We sell parts for radio-controlled models and small robots online, and need a standard size hobby servo: a plug-in unit that turns a splined shaft to the angle its receiver commands. Buyers fit it in place of any other servo of this class, usually without help, so it must drop into existing cut-outs and take existing horns. It travels in a small padded bag and gets tugged by its lead. Most returns in this class are for stripped drives, sloppy centring and broken leads.

The maker is a small-parts moulder with its own assembly benches. Ordinary moulded sizes hold to about 0.1 mm; anything closer means correcting the tool after the first shots. Assembly is by hand.

| Need | Target or limit |
|---|---|
| Volume | 300,000 a year |
| Supply | 4.8 to 6 V, 6 W at stall |
| Stall torque | 0.64 N·m at 6 V, held for 2 s |
| Working load | 1 kg hung 20 mm from the shaft |
| Speed, unloaded, 6 V | 60° in 0.18 s or less |
| Travel | 180°, from pulses of 0.5 to 2.5 ms every 20 ms |
| Play at the shaft | 1.5° or less |
| Mass with lead | 45 g or less |
| Below / above the tabs' underside | 30 / 20 mm or less |
| Panel cut-out | 41 × 20.5 mm |
| Mounting | four 4.4 mm grommet holes on 49 × 10 mm, open to the tab ends; tabs 2.5 to 3 mm thick |
| Shaft | 25-tooth, 5.9 mm spline; 3 mm thread-forming horn screw; axis 10.3 mm from the hole pattern's centre, toward the lead |
| Lead | 250 mm or more; three-way socket, 2.54 mm pitch; survives a 15 N pull |
| Surroundings | dry, air up to 45 °C |

---

## What the horn asks of the motor

The working load is 1 × 9.81 × 0.020 = 0.196 N·m, under a third of stall. Stall therefore sizes the teeth, and work decides wear.

Six watts at 6 V allows 1 A. A brushed motor of 17 × 18 mm gives 3.1 mN·m at 1 A and runs at 17,200 rpm. Lead and bridge pass about 0.95 A, which leaves 2.95 mN·m. With an assumed gear efficiency of 0.8, stall torque needs a ratio of at least 0.64 / (0.00295 × 0.8) = 271. Sixty degrees in 0.18 s is 55.6 rpm, so speed allows at most 17,200 / 55.6 = 309. I choose 272.3 : 1, at the fast end.

## Fitting that ratio into a 20 mm wide case

The body is 40.4 × 19.8 mm, to pass the cut-out. The motor leaves about 1.2 mm of wall at each side, so it stands at the end away from the output.

| Choice | Alternative | Why it loses |
|---|---|---|
| Four gear stages | Three | Each needs about 6.5 : 1. A 65-tooth last wheel within the same 8.69 mm tip radius has module 0.26, and root stress rises from 46 to 46 × 0.55 / 0.26 = 97 MPa; acetal yields at 65 |
| Acetal gears | Brass gears | The four gears weigh about 3.7 g in acetal and 22 g in brass; the servo would reach about 58 g |
| Rear gear pin above the motor's pinion | Pin beside the pinion | It needs about 3 mm of offset. Sideways, the 8.03 mm wheel radius reaches 11 mm from the centre plane; the case ends at 9.9 |
| Case stacked along the shafts | Two halves split through the shafts | Every pin seat and bearing pocket would be shared by two mouldings |

## Four meshes on two pins

All shafts lie in the centre plane. From the output axis, the middle pin is at 11.0 mm, the motor at 19.75 and the rear pin at 20.45. Gears 1 and 3 share the middle pin.

| Mesh | Teeth | Module | Working face |
|---|---|---|---|
| Motor to gear 1 | 10 : 60 | 0.25 | 1.0 mm |
| Gear 1 to gear 2 | 11 : 52 | 0.30 | 1.7 mm |
| Gear 2 to gear 3 | 10 : 32 | 0.45 | 2.9 mm |
| Gear 3 to output | 10 : 30 | 0.55 | 5.8 mm |

Module and face grow with torque. At stall the last mesh carries 0.64 / 0.00825 = 78 N. With a form factor of about 0.53, its root sees 78 / (5.8 × 0.55 × 0.53) = 46 MPa, or 54 with the centres 0.08 mm further apart. The local peak in the root may reach yield, so stall is for seconds only.

A turret on the gear deck carries the rear pin over the motor's pinion. Gear 2 is shaped like a hat to cover it, with a hub inside that gives 7.5 mm of plain bore.

Gear 3 loads the 1.5 mm middle pin with about 109 N. Taken as a point load between the seats, that bends it to roughly 1,040 MPa, so the pins are hardened bearing steel.

## Carrying and stopping the output

The output gear, stop lug, journal and spline are one moulding. It runs in two ball bearings 9.6 mm apart: 6 × 10 × 2.5 in the top cover, and 5 × 8 × 2.5 between the gear and a boss on the deck. At stall on a 20 mm horn they see up to about 68 and 95 N; their ratings are to be confirmed with the supplier. Plain holes in glass-filled nylon would wear the acetal journal, and the play would grow.

The lug meets two cover ribs at 95° each way, 5° beyond the commanded travel. At a mean radius of 6.2 mm it takes 0.64 / 0.0062 = 103 N.

## Holding the centres

The middle case carries the motor, the lower bearing and the pins' lower ends. Two dowels, one in a hole and one in a slot, locate the top cover, which holds the upper ends. Bores have 0.05 mm of play, journals and dowels 0.03 mm. These fits are closer than ordinary moulding holds, so their core pins and sleeves are lapped after the first shots.

Warming by 45 K closes the last mesh by about (110 − 30) × 10⁻⁶ × 11 × 45 = 0.04 mm. The estimated room for that is hardly more, apart from bore play. Before release it must be worked out with the seats' 0.12 mm position zone.

## Sensing, driving and the lead

A potentiometer turns 1 : 1 with the output. Its flatted shaft comes up through the deck's boss into a slot in the gear, where crush ribs take up the play. Its 220° track covers the 190° between stops.

The board lies under it, beside the motor. A controller times the pulse, reads the angle and drives a four-transistor bridge.

The bridge has no cut-out for current or heat, so a jammed horn would keep 5.7 W going into the closed case, enough in time to burn fingers or start a fire. After 2 s at stall the controller must therefore throttle the bridge to the rated 0.21 N·m until the horn reaches its angle. That code isn't written yet, and the circuit still needs a way to read the supply's voltage, which sets the share of full drive: a third at 6 V. The heat would then fall to about 5.7 × (0.21 / 0.64)² = 0.6 W, with 7% in hand over the working load, on the assumed efficiency and a cold winding; 25 K of warming would use that up.

Two wires run under the motor to its tags. The three-wire lead leaves through a soft boot squeezed in a notch at the seam, with a flange inside the wall to take a pull.

## Pieces and how they are made

| Piece | Material | Process and what it asks |
|---|---|---|
| Middle case, top cover, bottom cover | PA6-GF30 | Injection moulded; 0.5° draft on most walls. The middle case is cored from both sides of its deck |
| Output gear, gears 1 to 3 | Acetal | Injection moulded, three pin gates each; gear 2's hollow needs a plug that draws back first |
| Motor pinion | Brass C360 | Parted from drawn pinion rod, drilled, broached |
| Two gear pins | Steel 100Cr6 | Wire, hardened and ground |
| Boot | TPE | Moulded, with a side core for the wires |
| Label | PET film | Die cut |
| Control board | FR4 | Etched and reflowed in panels |

Bought: motor, potentiometer, two bearings, four 2 × 30 mm case screws, two 2 × 5 mm washer head screws, wires, plug shell and contacts.

## Assembly and repair

1. Push the potentiometer into the middle case, drive its screw, and press in both pins.
2. Press the pinion onto the motor, and glue the motor into its cradle.
3. Fit the board with its lead, boot and motor wires, drive its screw, then solder the potentiometer's legs and the motor's tags.
4. Drop in gears 1 and 2, the centred output gear with its bearing, then gear 3. Grease them.
5. Push on the top cover with its bearing, lay in the boot, close the bottom cover and drive four screws.
6. Test, then apply the label.

Four screws open the servo, and the gears lift out by hand. Motor and board are not meant to be replaced.

## Check against the brief

| Target | Verdict |
|---|---|
| 300,000 a year | To be tested: about 1,200 a day needs several benches |
| Supply and power | 6 × 0.95 = 5.7 W calculated, a thin margin; to be tested, as is running at 4.8 V |
| Stall torque, 2 s | 0.64 N·m calculated cold, with no margin; to be tested. A winding 25 K warmer leaves 0.64 / 1.1 = 0.58, a miss: the ratio must rise to about 300, which slows 60° to 0.17 s at full speed |
| Working load | Lift calculated at 6 V: 0.196 N·m against 0.64 at stall; wear, fatigue, throttled lifting and 4.8 V to be tested |
| Speed | 0.16 s calculated at full speed; starting from rest adds about ½ × 0.0045 × 0.0055² × 1,801 / 0.00295 = 0.04 s, which misses 0.18. With the higher ratio too, the motor needs a far lighter rotor, such as a coreless one; to be tested |
| Travel | Stops allow 190°; pulse response to be tested once the controller's code is written |
| Play | Estimated at 1.3°; to be tested. An output seat 0.06 mm off adds 2 × 0.06 × tan 25° / 8.25 rad = 0.4°, past 1.5°, so its position zone must shrink |
| Mass | Met: 39 g of 45 |
| Below / above tabs | Met: 27.1 / 17.5 mm of 30 / 20 |
| Cut-out | Met by the case, 40.4 × 19.8 mm in 41 × 20.5. The soft boot stands out 5.7 mm, so that end must go in first, tilted; to be tested |
| Mounting and shaft | Met: 4.4 mm open holes on 49 × 10 mm; tabs 2.7 mm thick; 25 teeth, 5.9 mm; axis 10.3 mm off centre |
| Lead | Length and socket met, at about 280 mm against 250, and three ways at 2.54 mm; 15 N pull to be tested |
| 45 °C air | To be tested, hot and loaded |
| Padded bag | To be tested by drops, packed |

Two weak spots stay open. There is no clutch, so a blow on the horn or a hot stall can strip teeth; the last two meshes need wider faces or a stronger plastic. The boot is the lead's only strain relief; if the wires slip at 15 N, they need an anchor inside the case. Nothing seals the seams, which suits dry use only.

Against a jammed horn, only the controller's throttling, once written, can keep the case from overheating. Before release, the servo must pass a test with the horn jammed in 45 °C air.

design.py (build123d, millimetres) builds the pieces and their assembly, and ends with product, the parts list, where each made piece names the folder of its shop programs. Its other words: bodies: what moves as one, the first standing still; joins: how the copies of a body hold; joints: a tree, each at 0 in the pose drawn; couples: gears, screws, belts and cables; cables: drawn only; order: each copy with the way it comes from, and how far; show: about six seconds of the product at work; part_of: the larger machine; yearly: how many are made in a year; spec: the ratings, loads, sizes and flows of such a product; drives: what moves each axis; tools: tool points with their payload; tolerances: datums, sizes and fits that matter, by piece. Part 1 of 2:

FILE: design.py
"""SG-5010 standard size hobby servo: three-piece case, four spur stages, two ball bearings, potentiometer and control board.

The servo's own frame: Z up the output axis from the flat base, X along the case away from the lead, Y across it.
The three case pieces share that origin."""
from itertools import accumulate
from math import atan, cos, hypot, isclose, pi, radians, sin, sqrt, tan

from build123d import *


# Case, outside
LENGTH, WIDTH, CORNER_R = 40.4, 19.8, 0.8
FRONT = -WIDTH / 2
REAR, CENTRE = FRONT + LENGTH, FRONT + LENGTH / 2
DRAFT, SHOW_DRAFT = 0.5, 2
BEVEL_H, BEVEL_W = 2, 1.4
LOWER_SEAM, UPPER_SEAM, SHOULDER = 6.6, 27.1, 36.4
HOUSING_TOP, HOUSING_W, DRUM_R, HOUSING_BLEND = 38.4, 17.8, 9.7, 2
TAIL_R = 6.2  # the housing ends in a low arc about the rear pin, behind the label pad; its wall faces the rear
PAD_FRONT, PAD_REAR, PAD_TOP, NUB_R = 11.8, 24.8, 38.9, 2.2
PAD_RIM, PAD_RECESS_DEPTH = 1.1, 0.2
RINGS = [(13, 40), (10.2, 40.8)]  # diameter and top of the two steps over the upper bearing
SHOULDER_R, EDGE_R = 0.4, 0.2
LABEL_L, LABEL_W, LABEL_R, LABEL_T = 9.8, 15.2, 0.5, 0.1
LABEL_X = (PAD_FRONT + PAD_REAR) / 2
DIMPLE_D, DIMPLE_DEPTH, GATE_PIP_D = 2.4, 0.2, 1.2

# Mounting tabs: the standard servo pattern, 49 x 10, for rubber grommets
TAB_SPAN, TAB_W, TAB_T, TAB_R = 54.8, 18.4, 2.7, 1.2
MOUNT_PITCH, MOUNT_D, MOUNT_SLOT = (49, 10), 4.4, 2.6
TAB_RIB_W, TAB_RIB_H, TAB_RIB_R = 1.2, 1.3, 0.4

# Case screws
SCREW_D, SCREW_PITCH, SCREW_L, SCREW_HEAD_D, SCREW_HEAD_H = 2, 0.6, 30, 3.5, 1.6
SCREW_INSET, SCREW_SEAT, SCREW_CLEAR_D, SCREW_RELIEF_R = 2.2, 1.6, 2.2, 2
RECESS_SPAN, RECESS_FLOOR, RECESS_DEPTH, RECESS_SLOT = 2.2, 0.6, 1.2, 0.5  # cross recess PH0
SCREW_PILOT_D = 1.7
SCREW_GRID = (LENGTH - 2 * SCREW_INSET, WIDTH - 2 * SCREW_INSET)
SCREWS = [(CENTRE + i * SCREW_GRID[0] / 2, j * SCREW_GRID[1] / 2) for i in (-1, 1) for j in (-1, 1)]

# Case walls and tongues
WALL, TOP_WALL, ROOF, RIB, POST_R, TOP_POST_R = 1.1, 0.9, 1, 1, 2, 1.9
TONGUE_T, TOP_TONGUE_T, TONGUE_H, TONGUE_DRAFT, REAR_TONGUE_L = 1, 0.8, 0.7, 7, 1.2
LEAD_IN, INSIDE_R, FLOOR_R = 0.3, 0.3, 0.25
DECK_R, ROOM_R = WALL / 2, 0.7  # the middle case's inside corners: where its walls meet the deck, and each other
TONGUE_FIRST, TONGUE_LAST = SCREWS[0][0] + POST_R + ROOM_R, SCREWS[-1][0] - POST_R - ROOM_R
DECK_UNDER, DECK, DECK_RIB_H, CEILING = 20.8, 22.3, 3, HOUSING_TOP - ROOF
# Two dowels locate the top cover, one in a hole and one in a slot, between the output and the middle pin
DOWEL_X, DOWEL_Y, DOWEL_D, DOWEL_H, DOWEL_FOOT_R, DOWEL_BOSS_R = 6.5, 8.3, 1.4, 2, 1.2, 1.5
DOWELS = [(DOWEL_X, side * DOWEL_Y) for side in (-1, 1)]

# Fits. Those that set a centre distance come from core pins and sleeves lapped to size after the first shots
FIT, BORE_PLAY = 0.03, 0.05  # play of journals, pilots and dowels, and of the gears on their pins, on the diameter
PIN_BAND, BEARING_BAND, SEAT_ZONE = [-0.035, 0.035], "JS11", 0.12  # tolerances: sizes at pins and dowels, at bearings and the motor, and the zone for a seat's axis
GRIP, PIN_GRIP = 0.04, 0.015  # interference of the bearings' seats, and of the pins' at both ends; more would crack the filled nylon
PLAY, END_PLAY, FLOAT = 0.1, 0.1, 0.2  # round other moulded fits, at each face of a gear, and behind what a cover shuts in
CRUSH, BEAD_R = 0.1, 0.3  # interference across the potentiometer's crush ribs, and their radius
UNIT_PLAY = 0.05  # inside the bought units
RIM = TOP_WALL + PLAY + TOP_TONGUE_T  # the middle case's wall above the deck
# Beside a gear's tips; and between faces that overlap, where 0.2 is left with both gears at the ends of their float
TIP_GAP, FACE_GAP = 0.25, 0.6

# Gear train, 272.3 : 1: module, pressure angle, pinion teeth, wheel teeth, the shift that the pinion takes from the wheel, and backlash
STAGES = [(0.25, 20, 10, 60, 0.4, 0.2), (0.3, 25, 11, 52, 0.25, 0.2), (0.45, 25, 10, 32, 0.2, 0.1), (0.55, 25, 10, 30, 0.2, 0.1)]
FLANK_DEPTH, PINION_THINNING = 1.8, 0.03  # in modules, as shift and backlash are; the wheel gives the rest of the backlash
ROOT_RELIEFS = [0.2, 0.06, 0.06, 0.06]  # each pinion's roots are sunk by this, in modules, so that the wheel's tips sweep clear of them, warm too
LEAST_ROLL = 0.08  # a pinion's flank begins this far along its involute, in radians, just under the first contact
# Contact ratios are 1.45, 1.37, 1.35 and 1.35, so one pair of teeth is taken to carry the whole load.
# The acetal roots of the last two stages then see 15 MPa in work and 44 to 47 at stall; 54 with the centres 0.08 apart. Acetal yields at 65.
CENTRES = [module * (pinion + wheel) / 2 for module, _, pinion, wheel, _, _ in STAGES]
RATIOS = [wheel / pinion for _, _, pinion, wheel, _, _ in STAGES]
PINION_TIP_R = [module * (pinion / 2 + 1 + shift) for module, _, pinion, _, shift, _ in STAGES]
WHEEL_TIP_R = [module * (wheel / 2 + 1 - shift) for module, _, _, wheel, shift, _ in STAGES]
# Gears 1 and 3 turn on the middle pin, gear 2 on the rear pin; all five shafts lie in the centre plane.
MIDDLE_X = CENTRES[3]
REAR_X, MOTOR_X = MIDDLE_X + CENTRES[1], MIDDLE_X + CENTRES[0]

# The four wheels' faces, and where each gear begins
GEAR1_FACE, GEAR2_FACE, GEAR3_FACE, OUTPUT_FACE = 1, 1.7, 2.9, 5.8
GEAR1_Z = 23
GEAR2_Z = GEAR1_Z + GEAR1_FACE + FACE_GAP
GEAR3_Z = OUTPUT_Z = GEAR2_Z + GEAR2_FACE + FACE_GAP
GEARS_TOP = OUTPUT_Z + OUTPUT_FACE + FACE_GAP + GEAR3_FACE
GEAR1_H = GEAR3_Z - END_PLAY - GEAR1_Z
HAT_R, HAT_H, HAT_WALL, HAT_EDGE_R, HAT_HUB_R = 5.3, OUTPUT_Z + OUTPUT_FACE - GEAR2_Z, 1.2, 0.5, 1.7
GATE_RING_R, GATE_WELL_R, GATE_WELL_DEPTH = 5.8, 0.7, 0.3  # three wells in gear 2's underside
GEAR2_RELIEF_R, TONGUE_BREAK = 8.4, 5  # the rim is relieved round gear 2, 0.35 clear of its tips, and its tongues are broken there
GEAR3_GROOVE, OUTPUT_GROOVE = (3.7, 5.4, 1.2), (3.6, 6.1, 2.8)  # inner radius, outer radius, depth

# Gear pins, and the turret that carries the rear one over the motor's pinion; gear 1 drops past its face
PIN_D, PIN_TOP, MIDDLE_PIN_L, REAR_PIN_L, PIN_CHAMFER, PIN_BOSS_R = 1.5, 37.8, 16.4, 12, 0.2, 1.8
GEAR_BORE = PIN_D + BORE_PLAY
TURRET_R, TURRET_CEILING, TURRET_TOP = 3.85, 25, 28.4
TURRET_FACE = MIDDLE_X + WHEEL_TIP_R[0] + TIP_GAP

# Output bearings MR106 and MR85ZZ: bore, outside, width
UPPER_BEARING, UPPER_BEARING_Z = (6, 10, 2.5), 36.6
LOWER_BEARING, LOWER_BEARING_Z = (5, 8, 2.5), OUTPUT_Z + END_PLAY
RING_RELIEF, RING_GAP, UPPER_RELIEF_D = 0.2, 0.1, 8.2
BOSS_R, BOSS_SHOULDER_R, BOSS_TOP = 3.05, 2.9, LOWER_BEARING_Z + LOWER_BEARING[2] - RING_RELIEF

# Output: the 25-tooth, 5.9 mm standard servo spline, for a horn with a 3 mm thread-forming screw
SPLINE_TEETH, SPLINE_D, SPLINE_ROOT_D, SPLINE_Z, SPLINE_TIP, SPLINE_CHAMFER = 25, 5.9, 5.5, 40.4, 44.6, 0.6
HORN_HOLE_D, HORN_HOLE_DEPTH, HORN_REACH, SHAFT_HOLE_D = 2.5, 8, 20, 6.3
HUB_D, WHEEL_RELIEF_R = 6.5, 8.9
LUG_W, LUG_R, LUG_H, STOP_T, STOP_FROM_R = 3, 7.2, 3.2, 1.7, 5.2
TRAVEL, STOP_ANGLE = 90, 95  # commanded, and where the lug meets its ribs, each way from the centre

# Motor, which seats against the deck, and its cradle
MOTOR_D, MOTOR_L, MOTOR_Z, MOTOR_BOSS_D, MOTOR_BOSS_H = 17, 18, DECK_UNDER, 5, 1.2
MOTOR_SHAFT_D, MOTOR_SHAFT_L, MOTOR_TAG_Y, MOTOR_TAG = 1.5, 3.8, 5.6, (1.6, 0.3, 1.4)
PINION_Z, PINION_L, PINION_BORE, PINION_CHAMFER = 22.5, 2, 1.48, 0.15  # the bore is 0.02 tight on the shaft
ARMATURE_D, ARMATURE_L, ARMATURE_SLOT, AIR_GAP, MOTOR_END_T, COMMUTATOR_D = 11, 11, 1.2, 0.3, 1.2, 3
CRADLE_R, CRADLE_END_X = MOTOR_D / 2 + 0.17, 15.2  # at its mouth; its draft leaves 0.1 round the can at the deck

# Potentiometer
POT_SIDE, POT_H, POT_PILOT_D, POT_PILOT_H, POT_RIB_L, POT_RIB_H = 11, 5, 4.5, 0.7, 8, 3
POT_SHAFT_D, POT_FLATS, POT_FLAT_Z, POT_SHAFT_TOP, POT_BORE_D = 3, 2, BOSS_TOP, 32.8, 3.2
POT_GRIP_L, POT_GRIP_PITCH, POT_BEAD_PITCH = 1.6, 1.4, 6  # crush ribs on the shaft's flats and on the body's sides
POT_LEG_X, POT_LEG_PITCH, POT_LEG, POT_LEG_HOLE = -4.8, 2.5, (0.3, 0.8), 1
POT_BACK = DECK_UNDER - POT_H

# One kind of washer head screw holds the potentiometer and the board
POT_SCREW, BOARD_SCREW = (7.6, -3.6), (8.2, 5)
SHORT_SCREW_L, WASHER_D, WASHER_T, SCREW_BOSS_R = 5, 5.6, 0.4, 1.9

# Control board; its parts face the bottom cover
BOARD_FRONT, BOARD_REAR, BOARD_W, BOARD_T, BOARD_Z, BOARD_NOTCH, BOARD_R = -8.2, 10.9, 16.6, 1, 13.3, 2.9, 0.5
LEDGE_X, LEDGE_T, LEDGE_REACH = -1.8, 0.9, 1.6
LEAD_PAD_X, LEAD_PAD_PITCH, MOTOR_PAD_X, MOTOR_PAD_Y, WIRE_HOLE = -2.2, 2.2, 5.5, (-1.6, -5.7), 0.8

# Boot: width and height of each section
BOOT_FLANGE, BOOT_ROOT, BOOT_TIP = (7, 3.8), (6.2, 3.4), (4.8, 2.3)
BOOT_FLANGE_T, BOOT_L, BOOT_FLANGE_R, BOOT_NOSE_R, BOOT_EDGE_R = 1.5, 5.7, 0.4, 0.3, 0.15
BOOT_NOTCH, BOOT_SQUEEZE, BOOT_GRIP, BOOT_KEEPER_T = (5.6, 3), 0.3, 0.15, 1
BOOT_Z = LOWER_SEAM - BOOT_NOTCH[1] / 2

# Lead, 26 AWG, and its JR plug with three ways at 2.54 mm
WIRE_D, MOTOR_WIRE_D, WIRE_BEND_R, MOTOR_WIRE_Y = 1.3, 1, 4.5, 6.4
PLUG_PITCH, PLUG_L, PLUG_BODY, PLUG_COLLAR, PLUG_COLLAR_L, PLUG_BEVEL = 2.54, 14.5, (7.7, 2.6), (8.1, 3.1), 4.8, 0.5
PLUG_MOUTH, PLUG_FUNNEL, PLUG_NOSE, PLUG_DIMPLE_D, HEADER_PIN = 1.2, 0.2, 0.8, 0.8, 0.64
CONTACT_SIDE, CONTACT_L, CONTACT_T, LANCE_Z, LANCE = 1.8, 11.5, 0.2, 8, (0.8, 0.35, 1.6)
COIL_X, COIL_Y, COIL_RADII, PLUG_FAN = 1.3, (-62, -50), [15.5, 14, 12.5, 11, 5.5], 7
LEAD_SAG = [((4.5, -18.5, 9.9), [-0.35, -1, 0]), ((2.7, -24, 9.7), [-0.27, -1, -0.06]), ((1.4, -33, 8.6), [-0.05, -1, -0.17]), ((COIL_X, -42, 6.6), [0, -1, -0.25])]

ON_BASE = (Align.CENTER, Align.CENTER, Align.MIN)
HANGING = (Align.CENTER, Align.CENTER, Align.MAX)


def level(z):
    return Plane.XY.offset(z)


def lean(height, angle=DRAFT):
    """How far a drafted wall leans over its height."""
    return height * tan(radians(angle))


def footprint(inset=0.0):
    """The case's outline."""
    with BuildSketch() as outline:
        with Locations((CENTRE, 0)):
            RectangleRounded(LENGTH - 2 * inset, WIDTH - 2 * inset, max(CORNER_R - inset, INSIDE_R))
    return outline.sketch


def corners(radius):
    """The four corners of the case, each rounded about its screw."""
    with BuildSketch() as outline:
        with Locations((CENTRE, 0)):
            with GridLocations(SCREW_GRID[0] + 2 * WIDTH, SCREW_GRID[1] + 2 * WIDTH, 2, 2):
                RectangleRounded(2 * (WIDTH + radius), 2 * (WIDTH + radius), radius)
    return outline.sketch


def room(wall, post_r, corner_r=INSIDE_R):
    """The room inside the walls and between the screw posts."""
    with BuildSketch() as outline:
        add(footprint(wall))
        add(corners(post_r), mode=Mode.SUBTRACT)
        fillet([v for v in outline.vertices() if isclose(abs(v.Y), WIDTH / 2 - wall) or isclose(abs(v.X - CENTRE), LENGTH / 2 - wall)], corner_r)
    return outline.sketch


def hollow(outline, depth, draft, floor_r=FLOOR_R):
    """The tool for a drafted hollow with a rounded floor; a negative depth runs down."""
    with BuildPart() as tool:
        extrude(outline, amount=depth, taper=draft)
        fillet(tool.edges().group_by(Axis.Z)[-1 if depth > 0 else 0], floor_r)
    return tool.part


def housing(inset=0.0):
    """The raised gear housing: a drum over the output, a waist over the middle pin and a tail over the rear pin."""
    with BuildSketch() as outline:
        Circle(DRUM_R - inset)
        Rectangle(PAD_REAR - inset, HOUSING_W - 2 * inset, align=(Align.MIN, Align.CENTER))
        fillet(outline.vertices().filter_by_position(Axis.X, 1, DRUM_R), HOUSING_BLEND + inset)
        fillet(outline.vertices().group_by(Axis.X)[-1], SHOULDER_R)
        with Locations((REAR_X, 0)):
            Circle(TAIL_R - inset)
    return outline.sketch


def ring(inner_r, outer_r):
    with BuildSketch() as outline:
        Circle(outer_r)
        Circle(inner_r, mode=Mode.SUBTRACT)
    return outline.sketch


def polar(radius, angle):
    return radius * cos(angle), radius * sin(angle)


def involute_gear(module, pressure_angle, teeth, shift, thinning, first_tooth, relief=0.0):
    """A spur gear's outline; each root is one full round, tangent to both flanks. One tooth points along first_tooth (degrees)."""
    alpha, pitch = radians(pressure_angle), 2 * pi / teeth
    base, tip = module * teeth / 2 * cos(alpha), module * (teeth / 2 + 1 + shift)
    at_base = (pi / 2 + 2 * shift * tan(alpha) - thinning) / teeth + tan(alpha) - alpha
    first, last = (sqrt(max((r / base) ** 2 - 1, LEAST_ROLL ** 2)) for r in (tip - FLANK_DEPTH * module, tip))
    rolls = [sqrt(first ** 2 + (last ** 2 - first ** 2) * share) for share in (0, 0.08, 0.25, 0.6, 1)]
    flank = [(base * hypot(1, roll), at_base - roll + atan(roll)) for roll in rolls]
    foot = flank[0][0] - relief * module
    flank[0] = (foot, flank[0][1] + first * relief * module / foot)
    gap = pitch / 2 - flank[0][1]
    root = foot * (cos(gap) - sin(gap) * tan((pi / 2 - gap - atan(first)) / 2))
    with BuildSketch() as outline:
        with BuildLine():
            for k in range(teeth):
                middle = radians(first_tooth) + k * pitch
                rising = [polar(r, middle - half) for r, half in flank]
                falling = [polar(r, middle + half) for r, half in reversed(flank)]
                Spline(*rising)
                Line(rising[-1], falling[0])
                Spline(*falling)
                ThreePointArc(falling[-1], polar(root, middle + pitch / 2), polar(foot, middle + pitch / 2 + gap))
        make_face()
    return outline.sketch


def pinion_of(stage):
    """A tooth points along +X, and with an even count one points along -X too."""
    module, pressure_angle, teeth, _, shift, _ = STAGES[stage]
    return involute_gear(module, pressure_angle, teeth, shift, PINION_THINNING, 0, ROOT_RELIEFS[stage])


def wheel_of(stage):
    """A gap lies on the X axis at both sides."""
    module, pressure_angle, _, teeth, shift, backlash = STAGES[stage]
    return involute_gear(module, pressure_angle, teeth, -shift, backlash - PINION_THINNING, 180 / teeth)


def flatted(diameter, across):
    """The potentiometer shaft's section, with two flats."""
    with BuildSketch() as outline:
        Circle(diameter / 2)
        Rectangle(across, 2 * diameter, mode=Mode.INTERSECT)
    return outline.sketch


def seat(diameter, depth, lead_in=LEAD_IN, draft=0.0):
    """The tool for a round seat with a lead-in; its mouth is at z = 0 and it runs along +Z."""
    r = diameter / 2
    with BuildPart() as tool:
        with BuildSketch(Plane.XZ):
            Polygon((0, 0), (r + lead_in, 0), (r, lead_in), (r - lean(depth - lead_in, draft), depth), (0, depth), align=None)
        revolve(axis=Axis.Z)
    return tool.part


def spigot(diameter, length):
    """A plain round pilot with a lead-in; it stands on z = 0."""
    with BuildPart() as pilot:
        Cylinder(diameter / 2, length, align=ON_BASE)
        chamfer(pilot.edges().group_by(Axis.Z)[-1], LEAD_IN)
    return pilot.part


def motor_bore():
    """The bore that pilots the motor and runs on up into the turret; it has flats toward gear 1, where the mould shuts off"""
    r = (MOTOR_BOSS_D + FIT) / 2 + lean(MOTOR_BOSS_H)
    half_flat = r * tan(pi / 8)
    with BuildPart() as tool:
        with BuildSketch(Pos(MOTOR_X, 0) * level(MOTOR_Z)):
            with BuildLine():
                Polyline((0, r), (-half_flat, r), (-r, half_flat), (-r, -half_flat), (-half_flat, -r), (0, -r))
                ThreePointArc((0, -r), (r, 0), (0, r))
            make_face()
        extrude(amount=TURRET_CEILING - MOTOR_Z, taper=DRAFT)
    return tool.part


def under_deck():
    """The outlines of the potentiometer's room and the motor's; the motor's cradle parts them"""
    step = lean(BOARD_Z - LOWER_SEAM)
    whole = room(WALL + step, POST_R + step, ROOM_R - step)
    with BuildSketch() as front:
        add(whole)
        with Locations((MOTOR_X, 0)):
            Circle(CRADLE_R + RIB, mode=Mode.SUBTRACT)
            Rectangle(LENGTH, LENGTH, align=(Align.MAX, Align.CENTER), mode=Mode.INTERSECT)
        fillet(front.vertices().group_by(Axis.X)[-1], ROOM_R)
    with BuildSketch() as rear:
        add(whole)
        with Locations((CRADLE_END_X, 0)):
            Rectangle(LENGTH, LENGTH, align=(Align.MIN, Align.CENTER), mode=Mode.INTERSECT)
        fillet(rear.vertices().group_by(Axis.X)[0], ROOM_R)
        with Locations((MOTOR_X, 0)):
            Circle(CRADLE_R)
    return front.sketch, rear.sketch


def over_deck():
    """The room for gears 1 and 2 inside the rim, between the screw posts and the dowels' feet"""
    with BuildSketch() as outline:
        add(footprint(RIM))
        with Locations(*SCREWS):
            Circle(POST_R, mode=Mode.SUBTRACT)
        with Locations(*DOWELS):
            Circle(DOWEL_FOOT_R, mode=Mode.SUBTRACT)
        with Locations((REAR_X, 0)):
            Circle(GEAR2_RELIEF_R)
        fillet(outline.vertices(), ROOM_R)
    return outline.sketch


def gear_room():
    """The tool for the top cover's hollow; it leaves two stops and the dowels' bosses, which are fast to both wall and ceiling"""
    stop_z = OUTPUT_Z + OUTPUT_FACE + FLOAT + LEAD_IN
    with BuildPart() as tool:
        add(hollow(level(UPPER_SEAM) * room(TOP_WALL, TOP_POST_R), SHOULDER - ROOF - UPPER_SEAM, DRAFT))
        add(hollow(level(SHOULDER - 2 * ROOF) * housing(ROOF), CEILING - SHOULDER + 2 * ROOF, DRAFT))
        for side in (-1, 1):
            with BuildSketch(Rot(0, 0, 180 + side * STOP_ANGLE) * level(CEILING)):
                with Locations((STOP_FROM_R, side * (LUG_W + STOP_T) / 2)):
                    Rectangle(WIDTH / 2 - STOP_FROM_R, STOP_T, align=(Align.MIN, Align.CENTER))
            extrude(amount=stop_z - CEILING, taper=DRAFT, mode=Mode.SUBTRACT)
        with Locations(*[(x, y, UPPER_SEAM) for x, y in DOWELS]):
            Cone(DOWEL_BOSS_R, DOWEL_BOSS_R + lean(CEILING - UPPER_SEAM), CEILING - UPPER_SEAM, align=ON_BASE, mode=Mode.SUBTRACT)
    return tool.part


def tabs():
    """Both mounting tabs as one plate, with rounded upper edges and a round-backed rib."""
    with BuildPart() as plate:
        with BuildSketch(level(UPPER_SEAM)):
            with Locations((CENTRE, 0)):
                RectangleRounded(TAB_SPAN, TAB_W, TAB_R)
                with GridLocations(*MOUNT_PITCH, 2, 2):
                    Circle(MOUNT_D / 2, mode=Mode.SUBTRACT)
                with GridLocations(TAB_SPAN, MOUNT_PITCH[1], 2, 2):
                    Rectangle(TAB_SPAN - MOUNT_PITCH[0], MOUNT_SLOT, mode=Mode.SUBTRACT)
        extrude(amount=TAB_T, taper=DRAFT)
        fillet(plate.edges().group_by(Axis.Z)[-1], EDGE_R)
        with BuildSketch(Plane.XZ):
            with Locations((CENTRE, UPPER_SEAM + TAB_T)):
                reach, crest = TAB_SPAN / 2 - 2 * EDGE_R, LENGTH / 2 - ROOF / 2
                Polygon((-reach, -ROOF), (reach, -ROOF), (reach, 0), (crest, TAB_RIB_H), (-crest, TAB_RIB_H), (-reach, 0), align=None)
        rib = extrude(amount=TAB_RIB_W / 2, both=True, mode=Mode.PRIVATE)
        back = rib.edges().filter_by(Axis.Y, reverse=True).filter_by_position(Axis.Z, UPPER_SEAM + TAB_T, SHOULDER)
        add(rib.fillet(TAB_RIB_R, back))
    return plate.part


def make_bottom_cover():
    ledge_z, ledge = SCREW_SEAT + ROOF, WALL + PLAY + TONGUE_T
    with BuildPart() as cover:
        # Tray with a bevel round its base
        for z, inset in ((0, BEVEL_W), (BEVEL_H, lean(LOWER_SEAM - BEVEL_H)), (LOWER_SEAM, 0)):
            with BuildSketch(level(z)):
                with Locations((CENTRE, 0)):
                    RectangleRounded(LENGTH - 2 * inset, WIDTH - 2 * inset, CORNER_R)
        loft(ruled=True)
        # Corners relieved for the screw heads, and the dimple round the gate
        extrude(corners(SCREW_RELIEF_R), amount=SCREW_SEAT, mode=Mode.SUBTRACT)
        extrude(Pos(CENTRE, 0) * ring(GATE_PIP_D / 2, DIMPLE_D / 2), amount=DIMPLE_DEPTH, mode=Mode.SUBTRACT)
        # Hollow, stepped over the bevel and the reliefs
        add(hollow(level(ledge_z) * room(ledge + END_PLAY, SCREW_RELIEF_R + TOP_WALL), WALL - ledge_z, DRAFT), mode=Mode.SUBTRACT)
        extrude(level(LOWER_SEAM) * room(WALL, POST_R), amount=ledge_z - LOWER_SEAM, taper=DRAFT, mode=Mode.SUBTRACT)
        # Tongues that enter the middle case between its posts, clear of the motor
        for start, end in ((TONGUE_FIRST, CRADLE_END_X - RIB), (TONGUE_LAST - REAR_TONGUE_L, TONGUE_LAST)):
            for side in (-1, 1):
                with BuildSketch(Plane.YZ.offset(start)):
                    section = [(ledge + PLAY / 2, ledge_z), (TOP_WALL, ledge_z), (TOP_WALL, LOWER_SEAM), (WALL + PLAY, LOWER_SEAM),
                               (WALL + PLAY + lean(TONGUE_H, TONGUE_DRAFT), LOWER_SEAM + TONGUE_H), (ledge, LOWER_SEAM + TONGUE_H)]
                    Polygon(*[(side * (WIDTH / 2 - inset), z) for inset, z in section[::side]], align=None)
                extrude(amount=end - start, dir=(1, 0, 0))
        # Ring that stands just behind the motor's end cap
        inner, top = MOTOR_BOSS_D / 2 + LEAD_IN, MOTOR_Z - MOTOR_L - FLOAT
        with BuildSketch(Plane.XZ):
            with Locations((MOTOR_X + inner + RIB / 2, WALL)):
                Trapezoid(RIB, top - WALL, 90 - 2 * DRAFT, align=(Align.CENTER, Align.MIN))
        revolve(axis=Axis((MOTOR_X, 0, 0), (0, 0, 1)))
        # Notch for the boot, and the screw holes
        with Locations((FRONT, 0, BOOT_Z)):
            Box(3 * WALL, *BOOT_NOTCH, mode=Mode.SUBTRACT)
        with Locations(*SCREWS):
            Cone(SCREW_CLEAR_D / 2, SCREW_CLEAR_D / 2 + lean(LOWER_SEAM), LOWER_SEAM, align=ON_BASE, mode=Mode.SUBTRACT)
    return cover.part


def make_middle_case():
    """The gear deck, with the motor, potentiometer and board below it."""
    with BuildPart() as case:
        extrude(level(LOWER_SEAM) * footprint(), amount=UPPER_SEAM - LOWER_SEAM, taper=DRAFT)
        # Cored from below in two steps; the step is the motor's cradle
        extrude(level(LOWER_SEAM) * room(WALL, POST_R, ROOM_R), amount=BOARD_Z - LOWER_SEAM, taper=DRAFT, mode=Mode.SUBTRACT)
        for outline in under_deck():
            add(hollow(level(BOARD_Z) * outline, DECK_UNDER - BOARD_Z, DRAFT, DECK_R), mode=Mode.SUBTRACT)
        # The board's ledges and screw boss, and the rib behind the motor
        with BuildSketch(level(BOARD_Z)):
            with Locations((LEDGE_X, 0)):
                with GridLocations(1, WIDTH - 2 * WALL - LEDGE_REACH + WALL / 2, 1, 2):
                    Rectangle(LEDGE_T, LEDGE_REACH + WALL / 2)
            with Locations(BOARD_SCREW):
                Circle(SCREW_BOSS_R)
                Rectangle(LEDGE_T, WIDTH / 2 - WALL / 2 - BOARD_SCREW[1], align=(Align.CENTER, Align.MIN))
            with Locations((MOTOR_X + CRADLE_R, 0)):
                Rectangle(REAR - WALL / 2 - MOTOR_X - CRADLE_R, RIB, align=(Align.MIN, Align.CENTER))
        extrude(amount=DECK_UNDER - BOARD_Z, taper=-DRAFT)
        # The potentiometer's ribs and screw boss; the boss stops short of its back, so that the head bears there first
        with Locations((*POT_SCREW, DECK_UNDER)):
            Cone(SCREW_BOSS_R - lean(POT_H), SCREW_BOSS_R, POT_H - END_PLAY, align=HANGING)
        for side in (-1, 1):
            with BuildSketch(Plane.YZ):
                foot = DECK_UNDER - POT_RIB_H
                section = [(0, DECK_UNDER), (0, foot + LEAD_IN), (LEAD_IN, foot), (RIB - PLAY / 2, foot), (RIB, DECK_UNDER)]
                Polygon(*[(side * (POT_SIDE / 2 + PLAY + y), z) for y, z in section[::side]], align=None)
            extrude(amount=POT_RIB_L / 2, both=True)
        with Locations((0, 0, DECK_UNDER)):
            with GridLocations(POT_BEAD_PITCH, POT_SIDE - CRUSH + 2 * BEAD_R, 2, 2):
                Cone(BEAD_R / 3, BEAD_R, POT_RIB_H - LEAD_IN, align=HANGING)
        # Gear deck inside a rim, which is relieved round gear 2 and the output wheel
        add(hollow(level(UPPER_SEAM) * over_deck(), DECK - UPPER_SEAM, DRAFT, DECK_R), mode=Mode.SUBTRACT)
        with Locations((0, 0, OUTPUT_Z - FACE_GAP)):
            Cylinder(WHEEL_RELIEF_R, 2 * FACE_GAP, align=ON_BASE, mode=Mode.SUBTRACT)
        # Dowels that locate the top cover, and tongues that keep its walls flush
        with Locations(*[(x, y, UPPER_SEAM) for x, y in DOWELS]):
            add(spigot(DOWEL_D, DOWEL_H))
        with BuildSketch(level(UPPER_SEAM)):
            start = DOWEL_X + DOWEL_BOSS_R + INSIDE_R
            with Locations(((start + TONGUE_LAST) / 2, 0)):
                with GridLocations(1, WIDTH - 2 * RIM + TOP_TONGUE_T, 1, 2):
                    Rectangle(TONGUE_LAST - start, TOP_TONGUE_T)
            with Locations((REAR - RIM + TOP_TONGUE_T / 2, 0)):
                Rectangle(TOP_TONGUE_T, SCREW_GRID[1] - 2 * (POST_R + INSIDE_R))
            with Locations((REAR_X, 0)):
                Rectangle(TONGUE_BREAK, WIDTH, mode=Mode.SUBTRACT)
                Rectangle(WIDTH, TONGUE_BREAK, mode=Mode.SUBTRACT)
        extrude(amount=TONGUE_H, taper=TONGUE_DRAFT)
        # Output boss, ribbed to the walls; the lower bearing slides onto its plain spigot
        with Locations((0, 0, DECK)):
            Cone(BOSS_R, BOSS_SHOULDER_R, LOWER_BEARING_Z - DECK, align=ON_BASE)
        with Locations((0, 0, LOWER_BEARING_Z)):
            add(spigot(LOWER_BEARING[0] - FIT, BOSS_TOP - LOWER_BEARING_Z))
        with BuildSketch(level(DECK)):
            Rectangle(RIB, WIDTH - 2 * WALL)
            Rectangle(-FRONT - WALL, RIB, align=(Align.MAX, Align.CENTER))
        extrude(amount=DECK_RIB_H, taper=DRAFT)
        # Gear 1's thrust pad; the turret, open toward gear 1
        with Locations((MIDDLE_X, 0, DECK)):
            Cylinder(PIN_BOSS_R, GEAR1_Z - END_PLAY - DECK, align=ON_BASE)
        with BuildSketch(level(DECK)):
            with Locations((REAR_X, 0)):
                Circle(TURRET_R)
            with Locations((TURRET_FACE, 0)):
                Rectangle(WIDTH, WIDTH, align=(Align.MIN, Align.CENTER), mode=Mode.INTERSECT)
        extrude(amount=TURRET_TOP - DECK, taper=DRAFT)
        chamfer(case.edges().filter_by_position(Axis.Z, TURRET_TOP - END_PLAY, TURRET_TOP + END_PLAY).filter_by_position(Axis.X, TURRET_FACE, REAR), EDGE_R)
        # The motor's bore
        add(motor_bore(), mode=Mode.SUBTRACT)
        with Locations((MOTOR_X, 0, MOTOR_Z)):
            Cone(MOTOR_BOSS_D / 2 + LEAD_IN, MOTOR_BOSS_D / 2 - LEAD_IN, 2 * LEAD_IN, align=ON_BASE, mode=Mode.SUBTRACT)
        # Plain sockets; the pins are pressed down to their floors
        for x, mouth, length in ((MIDDLE_X, GEAR1_Z - END_PLAY, MIDDLE_PIN_L), (REAR_X, TURRET_TOP, REAR_PIN_L)):
            with Locations(Location((x, 0, mouth), (180, 0, 0))):
                add(seat(PIN_D - PIN_GRIP, mouth - (PIN_TOP - length), PIN_CHAMFER), mode=Mode.SUBTRACT)
        # The potentiometer's pilot and bore, and the holes for its screw and the board's
        with Locations((0, 0, DECK_UNDER)):
            add(seat(POT_PILOT_D + FIT, POT_PILOT_H + FLOAT), mode=Mode.SUBTRACT)
            Cone(POT_BORE_D / 2 + lean(BOSS_TOP - DECK_UNDER), POT_BORE_D / 2, BOSS_TOP - DECK_UNDER, align=ON_BASE, mode=Mode.SUBTRACT)
        with Locations((*POT_SCREW, POT_BACK + END_PLAY), (*BOARD_SCREW, BOARD_Z)):
            add(seat(SCREW_PILOT_D, SHORT_SCREW_L + ROOF / 2, EDGE_R, DRAFT), mode=Mode.SUBTRACT)
        # Screw holes, drafted from both ends
        half, waist = (UPPER_SEAM - LOWER_SEAM) / 2, SCREW_CLEAR_D / 2
        with Locations(*[(x, y, LOWER_SEAM + half) for x, y in SCREWS]):
            Cone(waist, waist + lean(half), half, align=ON_BASE, mode=Mode.SUBTRACT)
            Cone(waist + lean(half), waist, half, align=HANGING, mode=Mode.SUBTRACT)
    return case.part


def make_top_cover():
    """Gear cover with the mounting tabs; it holds the upper bearing, the pins' upper ends and the stops."""
    with BuildPart() as cover:
        extrude(level(UPPER_SEAM) * footprint(), amount=SHOULDER - UPPER_SEAM, taper=DRAFT)
        fillet(cover.edges().group_by(Axis.Z)[-1], SHOULDER_R)
        # Raised gear housing, label pad with its half-round nub and rectangular recess, and the two rings over the bearing
        foot = SHOULDER - SHOULDER_R
        extrude(level(foot) * housing(), amount=HOUSING_TOP - foot, taper=SHOW_DRAFT)
        fillet(cover.edges().group_by(Axis.Z)[-1], EDGE_R)
        with BuildSketch(level(foot)):
            with Locations((PAD_FRONT, 0)):
                RectangleRounded(PAD_REAR - PAD_FRONT, HOUSING_W, SHOULDER_R, align=(Align.MIN, Align.CENTER))
                Circle(NUB_R)
        extrude(amount=PAD_TOP - foot, taper=SHOW_DRAFT)
        fillet(cover.edges().group_by(Axis.Z)[-1], EDGE_R)
        with BuildSketch(level(PAD_TOP)):
            with Locations((LABEL_X, 0)):
                RectangleRounded(PAD_REAR - PAD_FRONT - 2 * PAD_RIM, HOUSING_W - 2 * PAD_RIM, EDGE_R)
        extrude(amount=-PAD_RECESS_DEPTH, taper=SHOW_DRAFT, mode=Mode.SUBTRACT)
        for diameter, top in RINGS:
            with BuildSketch(level(HOUSING_TOP)):
                Circle(diameter / 2)
            extrude(amount=top - HOUSING_TOP, taper=SHOW_DRAFT)
            fillet(cover.edges().group_by(Axis.Z)[-1], EDGE_R)
        # Mounting tabs with open holes, and a rib on each
        add(tabs())
        add(gear_room(), mode=Mode.SUBTRACT)
        # Bearing collar and pin bosses; the rear boss is relieved for gear 3's tips
        _, bearing_d, bearing_w = UPPER_BEARING
        with Locations((0, 0, UPPER_BEARING_Z)):
            Cylinder(bearing_d / 2 + WALL, CEILING - UPPER_BEARING_Z, align=ON_BASE)
        pin_mouth = GEARS_TOP + END_PLAY
        with BuildSketch(level(pin_mouth)):
            with Locations((REAR_X, 0)):
                Circle(PIN_BOSS_R)
            with Locations((MIDDLE_X, 0)):
                Circle(WHEEL_TIP_R[2] + TIP_GAP, mode=Mode.SUBTRACT)
                Circle(PIN_BOSS_R)
        extrude(amount=CEILING - pin_mouth)
        # Pocket that the bearing is pressed into, relieved for its inner ring; push-fit seats for the pins; screw pilots
        with Locations((0, 0, UPPER_BEARING_Z)):
            add(seat(bearing_d - GRIP, bearing_w), mode=Mode.SUBTRACT)
            Cylinder(UPPER_RELIEF_D / 2, bearing_w + RING_RELIEF, align=ON_BASE, mode=Mode.SUBTRACT)
            Cylinder(SHAFT_HOLE_D / 2, SPLINE_TIP - UPPER_BEARING_Z, align=ON_BASE, mode=Mode.SUBTRACT)
        with Locations((MIDDLE_X, 0, pin_mouth), (REAR_X, 0, pin_mouth)):
            add(seat(PIN_D - PIN_GRIP, PIN_TOP + FLOAT - pin_mouth, PIN_CHAMFER), mode=Mode.SUBTRACT)
        with Locations(*[(x, y, UPPER_SEAM) for x, y in SCREWS]):
            add(seat(SCREW_PILOT_D, SHOULDER - WALL - UPPER_SEAM, EDGE_R, DRAFT), mode=Mode.SUBTRACT)
        # The dowels' hole and slot, cored on up their bosses
        with Locations(*[(x, y, UPPER_SEAM) for x, y in DOWELS]):
            add(seat(DOWEL_D + FIT, DOWEL_H + FLOAT, EDGE_R), mode=Mode.SUBTRACT)
            add(seat(DOWEL_D - PLAY, SHOULDER - WALL - UPPER_SEAM, EDGE_R, DRAFT), mode=Mode.SUBTRACT)
        with BuildSketch(level(UPPER_SEAM)):
            with Locations(DOWELS[1]):
                SlotCenterToCenter(PLAY, DOWEL_D + FIT, rotation=90)
        extrude(amount=DOWEL_H + FLOAT, mode=Mode.SUBTRACT)
    return cover.part


def make_first_gear():
    """Flat first gear with its pinion upward"""
    with BuildPart() as gear:
        # The pinion's end is chamfered, to lead gear 2 into mesh
        extrude(level(GEAR1_FACE) * pinion_of(1), amount=GEAR1_H - GEAR1_FACE)
        end_r = PINION_TIP_R[1] - LEAD_IN
        Cone(end_r + GEAR1_H, end_r, GEAR1_H, align=ON_BASE, mode=Mode.INTERSECT)
        extrude(wheel_of(0), amount=GEAR1_FACE)
        Cylinder(GEAR_BORE / 2, GEAR1_H, align=ON_BASE, mode=Mode.SUBTRACT)
        add(seat(GEAR_BORE, GEAR1_FACE, PIN_CHAMFER), mode=Mode.SUBTRACT)
    return gear.part


def make_second_gear():
    """Hat-shaped second gear, which covers the turret; a long hub inside keeps it from cocking"""
    height, inside, hub_end = GEARS_TOP - GEAR2_Z, HAT_H - HAT_WALL, TURRET_TOP + END_PLAY - GEAR2_Z
    with BuildPart() as gear:
        extrude(wheel_of(1), amount=GEAR2_FACE)
        with BuildSketch(level(GEAR2_FACE)):
            Circle(HAT_R)
        extrude(amount=HAT_H - GEAR2_FACE, taper=2 * DRAFT)
        fillet(gear.edges().group_by(Axis.Z)[-1], HAT_EDGE_R)
        extrude(level(HAT_H) * pinion_of(2), amount=height - HAT_H)
        with BuildSketch(mode=Mode.PRIVATE) as mouth:
            Circle(HAT_R - HAT_WALL + PLAY)
        add(hollow(mouth.sketch, inside, 2 * DRAFT), mode=Mode.SUBTRACT)
        # The hub, whose end runs on the turret, and the bore
        with Locations((0, 0, hub_end)):
            Cone(HAT_HUB_R, HAT_HUB_R + lean(inside - hub_end, 2 * DRAFT), inside - hub_end, align=ON_BASE)
            add(seat(GEAR_BORE, height - hub_end, PIN_CHAMFER), mode=Mode.SUBTRACT)
        # Wells that keep the gates' pips clear of gear 1
        with PolarLocations(GATE_RING_R, 3):
            Cylinder(GATE_WELL_R, GATE_WELL_DEPTH, align=ON_BASE, mode=Mode.SUBTRACT)
    return gear.part


def make_third_gear():
    """Third gear, wheel upward, with the long pinion that drives the output"""
    height = GEARS_TOP - GEAR3_Z
    inner, outer, depth = GEAR3_GROOVE
    with BuildPart() as gear:
        extrude(pinion_of(3), amount=height - GEAR3_FACE)
        extrude(level(height - GEAR3_FACE) * wheel_of(2), amount=GEAR3_FACE)
        add(hollow(level(height - GEAR3_FACE) * ring(inner, outer), depth, 0), mode=Mode.SUBTRACT)
        add(seat(GEAR_BORE, height, PIN_CHAMFER), mode=Mode.SUBTRACT)
    return gear.part


def make_output_gear():
    """Last wheel, stop lug, journal and spline in one piece."""
    hub_top, spline_z, tip = UPPER_BEARING_Z - FLOAT - OUTPUT_Z, SPLINE_Z - OUTPUT_Z, SPLINE_TIP - OUTPUT_Z
    journal_r, journal_top = (UPPER_BEARING[0] - FIT) / 2, UPPER_BEARING_Z + UPPER_BEARING[2] - OUTPUT_Z
    recess = LOWER_BEARING_Z + LOWER_BEARING[2] - OUTPUT_Z
    inner, outer, depth = OUTPUT_GROOVE
    with BuildPart() as gear:
        # Splined end with its chamfer
        with BuildSketch(level(spline_z)):
            with BuildLine():
                step, flank_r = pi / SPLINE_TEETH, (SPLINE_D + SPLINE_ROOT_D) / 4
                for k, diameter in enumerate([SPLINE_D, SPLINE_ROOT_D] * SPLINE_TEETH):
                    ThreePointArc(polar(flank_r, (k - 0.5) * step), polar(diameter / 2, k * step), polar(flank_r, (k + 0.5) * step))
            make_face()
        extrude(amount=tip - spline_z)
        with Locations((0, 0, tip)):
            end_r = SPLINE_D / 2 - SPLINE_CHAMFER
            Cone(end_r + tip, end_r, tip, align=HANGING, mode=Mode.INTERSECT)
        # Wheel, cored out from above
        extrude(wheel_of(3), amount=OUTPUT_FACE)
        with BuildSketch(Plane.XZ) as groove:
            floor = OUTPUT_FACE - depth
            Polygon((inner, OUTPUT_FACE), (LOWER_BEARING[1] / 2 + ROOF, floor), (outer - lean(depth, SHOW_DRAFT), floor), (outer, OUTPUT_FACE), align=None)
            fillet(groove.vertices().group_by(Axis.Y)[0], INSIDE_R)
        revolve(axis=Axis.Z, mode=Mode.SUBTRACT)
        # Hub and plain journal; the upper bearing slides on with end float, so that the case screws can't clamp the balls
        with BuildSketch(Plane.XZ):
            Polygon((0, OUTPUT_FACE), (HUB_D / 2, OUTPUT_FACE), (HUB_D / 2 - lean(hub_top - OUTPUT_FACE), hub_top), (journal_r, hub_top),
                    (journal_r, journal_top), (journal_r - lean(spline_z - journal_top, 2 * DRAFT), spline_z), (0, spline_z), align=None)
        revolve(axis=Axis.Z)
        # Stop lug, which bridges the groove
        with BuildSketch(level(OUTPUT_FACE - depth)):
            with Locations((-HUB_D / 4, 0)):
                Rectangle(LUG_R - HUB_D / 4, LUG_W + 2 * lean(depth), align=(Align.MAX, Align.CENTER))
        extrude(amount=depth + LUG_H, taper=DRAFT)
        # Recess that the lower bearing is pressed into, relieved for its inner ring
        add(seat(LOWER_BEARING[1] - GRIP, recess), mode=Mode.SUBTRACT)
        Cylinder(HUB_D / 2, recess + RING_RELIEF, align=ON_BASE, mode=Mode.SUBTRACT)
        # Slot for the potentiometer's shaft; four crush ribs on the flats leave no play in the feedback
        slot_z, slot_top = recess + RING_RELIEF, POT_SHAFT_TOP + LEAD_IN - OUTPUT_Z
        extrude(level(slot_z) * flatted(POT_SHAFT_D + PLAY, POT_FLATS + PLAY), amount=slot_top - slot_z, mode=Mode.SUBTRACT)
        extrude(level(slot_z) * flatted(POT_SHAFT_D + PLAY + 2 * LEAD_IN, POT_FLATS + PLAY + 2 * LEAD_IN), amount=LEAD_IN, taper=40, mode=Mode.SUBTRACT)
        with Locations((0, 0, slot_top)):
            with GridLocations(POT_FLATS - CRUSH + 2 * BEAD_R, POT_GRIP_PITCH, 2, 2):
                Cylinder(BEAD_R, POT_GRIP_L, align=HANGING)
        # Hole for the horn's screw
        with Locations(Location((0, 0, tip), (180, 0, 0))):
            add(seat(HORN_HOLE_D, HORN_HOLE_DEPTH, EDGE_R), mode=Mode.SUBTRACT)
    return gear.part


def make_pinion():
    """Brass pinion, pressed on the motor's shaft"""
    with BuildPart() as pinion:
        extrude(pinion_of(0), amount=PINION_L)
        with BuildSketch(Plane.XZ) as blank:
            Rectangle(PINION_TIP_R[0], PINION_L, align=(Align.MIN, Align.MIN))
            chamfer(blank.vertices().group_by(Axis.X)[-1], PINION_CHAMFER)
        revolve(axis=Axis.Z, mode=Mode.INTERSECT)
        with Locations(Location((0, 0, PINION_L), (180, 0, 0))):
            add(seat(PINION_BORE, PINION_L, PINION_CHAMFER), mode=Mode.SUBTRACT)
    return pinion.part


def gear_pin(length):
    with BuildPart() as pin:
        Cylinder(PIN_D / 2, length, align=ON_BASE)
        chamfer(pin.edges().filter_by(GeomType.CIRCLE), PIN_CHAMFER)
    return pin.part


def make_middle_pin():
    """Carries gears 1 and 3"""
    return gear_pin(MIDDLE_PIN_L)


def make_rear_pin():
    """Carries gear 2"""
    return gear_pin(REAR_PIN_L)


def boot_bore():
    """The way for the three wires, a little tight on them, so that the boot grips all along"""
    with BuildPart() as tool:
        with BuildSketch(level(-WALL - BOOT_KEEPER_T)):
            SlotOverall(3 * WIRE_D - BOOT_GRIP, WIRE_D - BOOT_GRIP)
        extrude(amount=WALL + BOOT_KEEPER_T + BOOT_L)
    return tool.part


def make_boot():
    """Z runs out of the case from the face of its wall."""
    with BuildPart() as boot:
        with BuildSketch():
            RectangleRounded(*BOOT_FLANGE, BOOT_FLANGE_R)
        extrude(amount=BOOT_FLANGE_T)
        fillet(boot.edges().group_by(Axis.Z)[-1], BOOT_EDGE_R)
        for z, size in ((BOOT_FLANGE_T, BOOT_ROOT), (BOOT_L, BOOT_TIP)):
            with BuildSketch(level(z)):
                RectangleRounded(*size, BOOT_NOSE_R)
        loft(ruled=True)
        fillet(boot.edges().group_by(Axis.Z)[-1], BOOT_EDGE_R)
        # Neck, which the case screws squeeze onto the lead, and the flange that keeps it in its notch
        Box(*(size + BOOT_SQUEEZE for size in BOOT_NOTCH), WALL, align=HANGING)
        with BuildSketch(level(-WALL)):
            RectangleRounded(*BOOT_FLANGE, BOOT_FLANGE_R)
        extrude(amount=-BOOT_KEEPER_T)
        add(boot_bore(), mode=Mode.SUBTRACT)
    return boot.part


def make_label():
    """Self-adhesive film, left blank."""
    with BuildPart() as label:
        with BuildSketch():
            RectangleRounded(LABEL_L, LABEL_W, LABEL_R)
        extrude(amount=LABEL_T)
    return label.part


def board_outline():
    """Notched at the front for the screw posts."""
    with BuildSketch() as outline:
        with Locations((BOARD_FRONT, 0)):
            Rectangle(BOARD_REAR - BOARD_FRONT, BOARD_W, align=(Align.MIN, Align.CENTER))
            with GridLocations(1, BOARD_W, 1, 2):
                Rectangle(2 * BOARD_NOTCH, 2 * BOARD_NOTCH, mode=Mode.SUBTRACT)
        fillet(outline.vertices(), BOARD_R)
    return outline.sketch


def make_control_board():
    """The bare board, with holes for its screw, the potentiometer's legs, the lead and the motor wires; it is fitted face down, so its Y is the case's -Y"""
    with BuildPart() as board:
        with BuildSketch():
            add(board_outline())
            with Locations(*[(POT_LEG_X, k * POT_LEG_PITCH) for k in (-1, 0, 1)]):
                Circle(POT_LEG_HOLE / 2, mode=Mode.SUBTRACT)
            with Locations(*[(LEAD_PAD_X, k * LEAD_PAD_PITCH) for k in (-1, 0, 1)], *[(MOTOR_PAD_X, -y) for y in MOTOR_PAD_Y]):
                Circle(WIRE_HOLE / 2, mode=Mode.SUBTRACT)
            with Locations((BOARD_SCREW[0], -BOARD_SCREW[1])):
                Circle(SCREW_CLEAR_D / 2, mode=Mode.SUBTRACT)
        extrude(amount=BOARD_T)
    return board.part

def make_motor():
    """Can with its magnets, bearing bosses and solder tags; the mounting face is at z = 0"""
    with BuildPart() as motor:
        Cylinder(MOTOR_D / 2, MOTOR_L, align=HANGING)
        fillet(motor.edges().group_by(Axis.Z)[-1], MOTOR_END_T / 2)
        with Locations((0, 0, -MOTOR_L / 2)):
            Cylinder(MOTOR_BOSS_D / 2, MOTOR_L + 2 * MOTOR_BOSS_H)
        chamfer(motor.edges().group_by(Axis.Z)[-1] + motor.edges().group_by(Axis.Z)[0], LEAD_IN)
        with Locations(*[(0, side * MOTOR_TAG_Y, -MOTOR_L) for side in (-1, 1)]):
            Box(*MOTOR_TAG, align=HANGING)
        with Locations((0, 0, -MOTOR_L)):
            Cylinder((MOTOR_SHAFT_D + UNIT_PLAY) / 2, 2 * MOTOR_L, align=ON_BASE, mode=Mode.SUBTRACT)
        with Locations((0, 0, -MOTOR_END_T)):
            Cylinder(ARMATURE_D / 2 + AIR_GAP, MOTOR_L - 2 * MOTOR_END_T, align=HANGING, mode=Mode.SUBTRACT)
    return motor.part


def make_motor_rotor():
    """Shaft, three-pole armature and commutator"""
    with BuildPart() as rotor:
        with Locations((0, 0, MOTOR_SHAFT_L)):
            Cylinder(MOTOR_SHAFT_D / 2, MOTOR_SHAFT_L + MOTOR_L, align=HANGING)
        chamfer(rotor.edges().group_by(Axis.Z)[-1], PIN_CHAMFER)
        with Locations((0, 0, -MOTOR_END_T - END_PLAY)):
            Cylinder(COMMUTATOR_D / 2, MOTOR_L - 2 * (MOTOR_END_T + END_PLAY), align=HANGING)
        with BuildSketch(level(-2 * MOTOR_END_T)):
            Circle(ARMATURE_D / 2)
            with PolarLocations(ARMATURE_D / 2, 3):
                Rectangle(ARMATURE_D / 2, ARMATURE_SLOT, mode=Mode.SUBTRACT)
        extrude(amount=-ARMATURE_L)
    return rotor.part


def make_potentiometer():
    """Square body, pilot and three long legs; the mounting face is at z = 0"""
    with BuildPart() as pot:
        with BuildSketch():
            RectangleRounded(POT_SIDE, POT_SIDE, CORNER_R)
        extrude(amount=-POT_H)
        Cylinder(POT_PILOT_D / 2, POT_PILOT_H, align=ON_BASE)
        with Locations(*[(POT_LEG_X, k * POT_LEG_PITCH, -POT_H) for k in (-1, 0, 1)]):
            Box(*POT_LEG, POT_BACK - BOARD_Z + 2 * BOARD_T, align=HANGING)
        with Locations((0, 0, ROOF - POT_H)):
            Cylinder((POT_SHAFT_D + UNIT_PLAY) / 2, 2 * POT_H, align=ON_BASE, mode=Mode.SUBTRACT)
    return pot.part


def make_potentiometer_shaft():
    """Round in the boss, flatted in the output gear"""
    with BuildPart() as shaft:
        with Locations((0, 0, ROOF - POT_H)):
            Cylinder(POT_SHAFT_D / 2, POT_FLAT_Z - POT_BACK - ROOF, align=ON_BASE)
        extrude(level(POT_FLAT_Z - DECK_UNDER) * flatted(POT_SHAFT_D, POT_FLATS), amount=POT_SHAFT_TOP - POT_FLAT_Z)
        chamfer(shaft.edges().group_by(Axis.Z)[-1], LEAD_IN)
    return shaft.part


def bearing_ring(size, outer):
    bore, outside, width = size
    split_r = (bore + 0.3 * (outside - bore)) / 2
    with BuildPart() as part:
        extrude(ring(split_r + RING_GAP, outside / 2) if outer else ring(bore / 2, split_r), amount=width)
        rims = part.edges().filter_by(GeomType.CIRCLE).group_by(SortBy.RADIUS)
        chamfer(rims[-1 if outer else 0], RING_GAP)
    return part.part


def make_upper_bearing_inner_ring():
    return bearing_ring(UPPER_BEARING, outer=False)


def make_upper_bearing_outer_ring():
    return bearing_ring(UPPER_BEARING, outer=True)


def make_lower_bearing_inner_ring():
    return bearing_ring(LOWER_BEARING, outer=False)


def make_lower_bearing_outer_ring():
    return bearing_ring(LOWER_BEARING, outer=True)


def cross_screw(length, washer):
    """Thread-forming pan head screw with a PH0 cross recess; the head bears at z = 0 and the shank points to -Z."""
    with BuildPart() as screw:
        Cylinder(SCREW_HEAD_D / 2, SCREW_HEAD_H, align=ON_BASE)
        fillet(screw.edges().group_by(Axis.Z)[-1], 0.45 * SCREW_HEAD_H)
        if washer:
            Cylinder(WASHER_D / 2, WASHER_T, align=ON_BASE)
        Cylinder(SCREW_D / 2, length, align=HANGING)
        chamfer(screw.edges().group_by(Axis.Z)[0], LEAD_IN)
        for plane in (Plane.XZ, Plane.YZ):
            with BuildSketch(plane):
                with Locations((0, SCREW_HEAD_H)):
                    Polygon((-RECESS_FLOOR / 2, -RECESS_DEPTH), (RECESS_FLOOR / 2, -RECESS_DEPTH), (RECESS_SPAN / 2, 0), (-RECESS_SPAN / 2, 0), align=None)
            extrude(amount=RECESS_SLOT / 2, both=True, mode=Mode.SUBTRACT)
    return screw.part


def make_case_screw():
    return cross_screw(SCREW_L, washer=False)


def make_potentiometer_screw():
    """Its washer head laps over the potentiometer's edge"""
    return cross_screw(SHORT_SCREW_L, washer=True)


def make_board_screw():
    """Clamps the board at the end away from the potentiometer's legs"""
    return cross_screw(SHORT_SCREW_L, washer=True)


def make_plug_shell():
    """The wires enter at z = 0; two bevelled edges key it."""
    ways = [(k * PLUG_PITCH, 0) for k in (-1, 0, 1)]
    with BuildPart() as shell:
        with BuildSketch() as body:
            Rectangle(*PLUG_BODY)
            chamfer(body.vertices().group_by(Axis.Y)[-1], PLUG_BEVEL)
        extrude(amount=PLUG_L)
        chamfer(shell.edges().group_by(Axis.Z)[-1], EDGE_R)
        Box(*PLUG_COLLAR, PLUG_COLLAR_L, align=ON_BASE)
        with Locations(*ways):
            Box(PLUG_MOUTH, PLUG_MOUTH, PLUG_L, align=ON_BASE, mode=Mode.SUBTRACT)
            Box(CONTACT_SIDE + UNIT_PLAY, CONTACT_SIDE + UNIT_PLAY, PLUG_L - PLUG_NOSE, align=ON_BASE, mode=Mode.SUBTRACT)
        # A funnel at each mouth, and the gate's dimple on the collar
        with BuildSketch(level(PLUG_L)):
            with Locations(*ways):
                Rectangle(PLUG_MOUTH + 2 * PLUG_FUNNEL, PLUG_MOUTH + 2 * PLUG_FUNNEL)
        extrude(amount=-PLUG_FUNNEL, taper=45, mode=Mode.SUBTRACT)
        with Locations(Location((0, PLUG_COLLAR[1] / 2, PLUG_COLLAR_L / 2), (90, 0, 0))):
            Cylinder(PLUG_DIMPLE_D / 2, DIMPLE_DEPTH, align=ON_BASE, mode=Mode.SUBTRACT)
        # Windows that catch the contacts' lances
        with Locations(*[(x, -PLUG_BODY[1] / 2, LANCE_Z - UNIT_PLAY) for x, _ in ways]):
            Box(PLUG_MOUTH, PLUG_BODY[1], LANCE[2] + 2 * UNIT_PLAY, align=ON_BASE, mode=Mode.SUBTRACT)
    return shell.part


def make_plug_contact():
    """Crimp socket for a 0.64 mm square pin, with its lance"""
    width, height, length = LANCE
    with BuildPart() as contact:
        with Locations((0, 0, PLUG_L - PLUG_NOSE)):
            Box(CONTACT_SIDE, CONTACT_SIDE, CONTACT_L, align=HANGING)
            Box(HEADER_PIN, HEADER_PIN, CONTACT_L, align=HANGING, mode=Mode.SUBTRACT)
        with Locations((0, 0, LANCE_Z)):
            Box(CONTACT_SIDE - 2 * CONTACT_T, CONTACT_SIDE - 2 * CONTACT_T, CONTACT_L, align=HANGING, mode=Mode.SUBTRACT)
        with BuildSketch(Plane.YZ):
            with Locations((-CONTACT_SIDE / 2, LANCE_Z)):
                Polygon((-height, 0), (0, 0), (0, length), align=None)
        extrude(amount=width / 2, both=True)
    return contact.part


LYING = Plane(origin=(0, 0, WIDTH / 2), x_dir=(0, 1, 0), z_dir=(1, 0, 0)).location
COIL_SIDES = list(accumulate([2 * r * (-1) ** (k + 1) for k, r in enumerate(COIL_RADII)], initial=COIL_X))
PLUG_AT = (COIL_SIDES[-1], COIL_Y[0] + PLUG_FAN, PLUG_COLLAR[0] / 2)
PLUG = Plane(origin=PLUG_AT, x_dir=(0, 0, 1), z_dir=(0, 1, 0)).location


def at(x, z, y=0.0):
    return LYING * Pos(x, y, z)


def point(x, z, y=0.0):
    return [z, x, y + WIDTH / 2]


def lead_wire(k):
    """One wire of the flat lead, from its pad through the boot and round the coil to its contact; k is 1 for the upper wire."""
    up, lying = k * WIRE_D, (k + 1.5) * WIRE_D
    way = [
        (point(LEAD_PAD_X, BOARD_Z - BOARD_T, k * LEAD_PAD_PITCH), [-1, 0, 0]),
        (point(LEAD_PAD_X, BOOT_Z + WIRE_BEND_R, up), [-1, 0, 0]),
        (point(LEAD_PAD_X - WIRE_BEND_R, BOOT_Z, up), [0, -1, 0]),
        (point(FRONT - BOOT_L, BOOT_Z, up), [0, -1, 0]),
        *[([x, y, z + up], heading) for (x, y, z), heading in LEAD_SAG],
    ]
    for n, radius in enumerate(COIL_RADII):
        y, out = COIL_Y[n % 2], (-1) ** (n + 1)
        start, end = COIL_SIDES[n], COIL_SIDES[n + 1]
        way += [([start, y, lying], [0, out, 0]), ([(start + end) / 2, y + out * radius, lying], [out, 0, 0]), ([end, y, lying], [0, -out, 0])]
    x, y, z = PLUG_AT
    way[-1] = ([x, COIL_Y[0], (lying + z + up) / 2], [0, 1, 0.25])
    way += [([x, y + inside, z + k * PLUG_PITCH], [0, 1, 0]) for inside in (0, LANCE_Z)]
    return [["case", *step] for step in way]


def motor_wire(pad_y, side):
    """From the board down in front of the motor, across to one side and under the motor to its tag."""
    top, z, y = BOARD_Z - BOARD_T, MOTOR_Z - MOTOR_L - MOTOR_TAG[2] / 2, side * MOTOR_WIRE_Y
    return [
        ["case", point(MOTOR_PAD_X, top, pad_y), [-1, 0, 0]],
        ["case", point(MOTOR_PAD_X, z + WIRE_BEND_R, (pad_y + y) / 2), [-1, 0, (y - pad_y) / (top - z - WIRE_BEND_R)]],
        ["case", point(MOTOR_PAD_X + WIRE_BEND_R, z, y), [0, 1, 0]],
        ["case", point(MOTOR_X - MOTOR_TAG[0] / 2, z, side * MOTOR_TAG_Y), [0, 1, 0]],
    ]
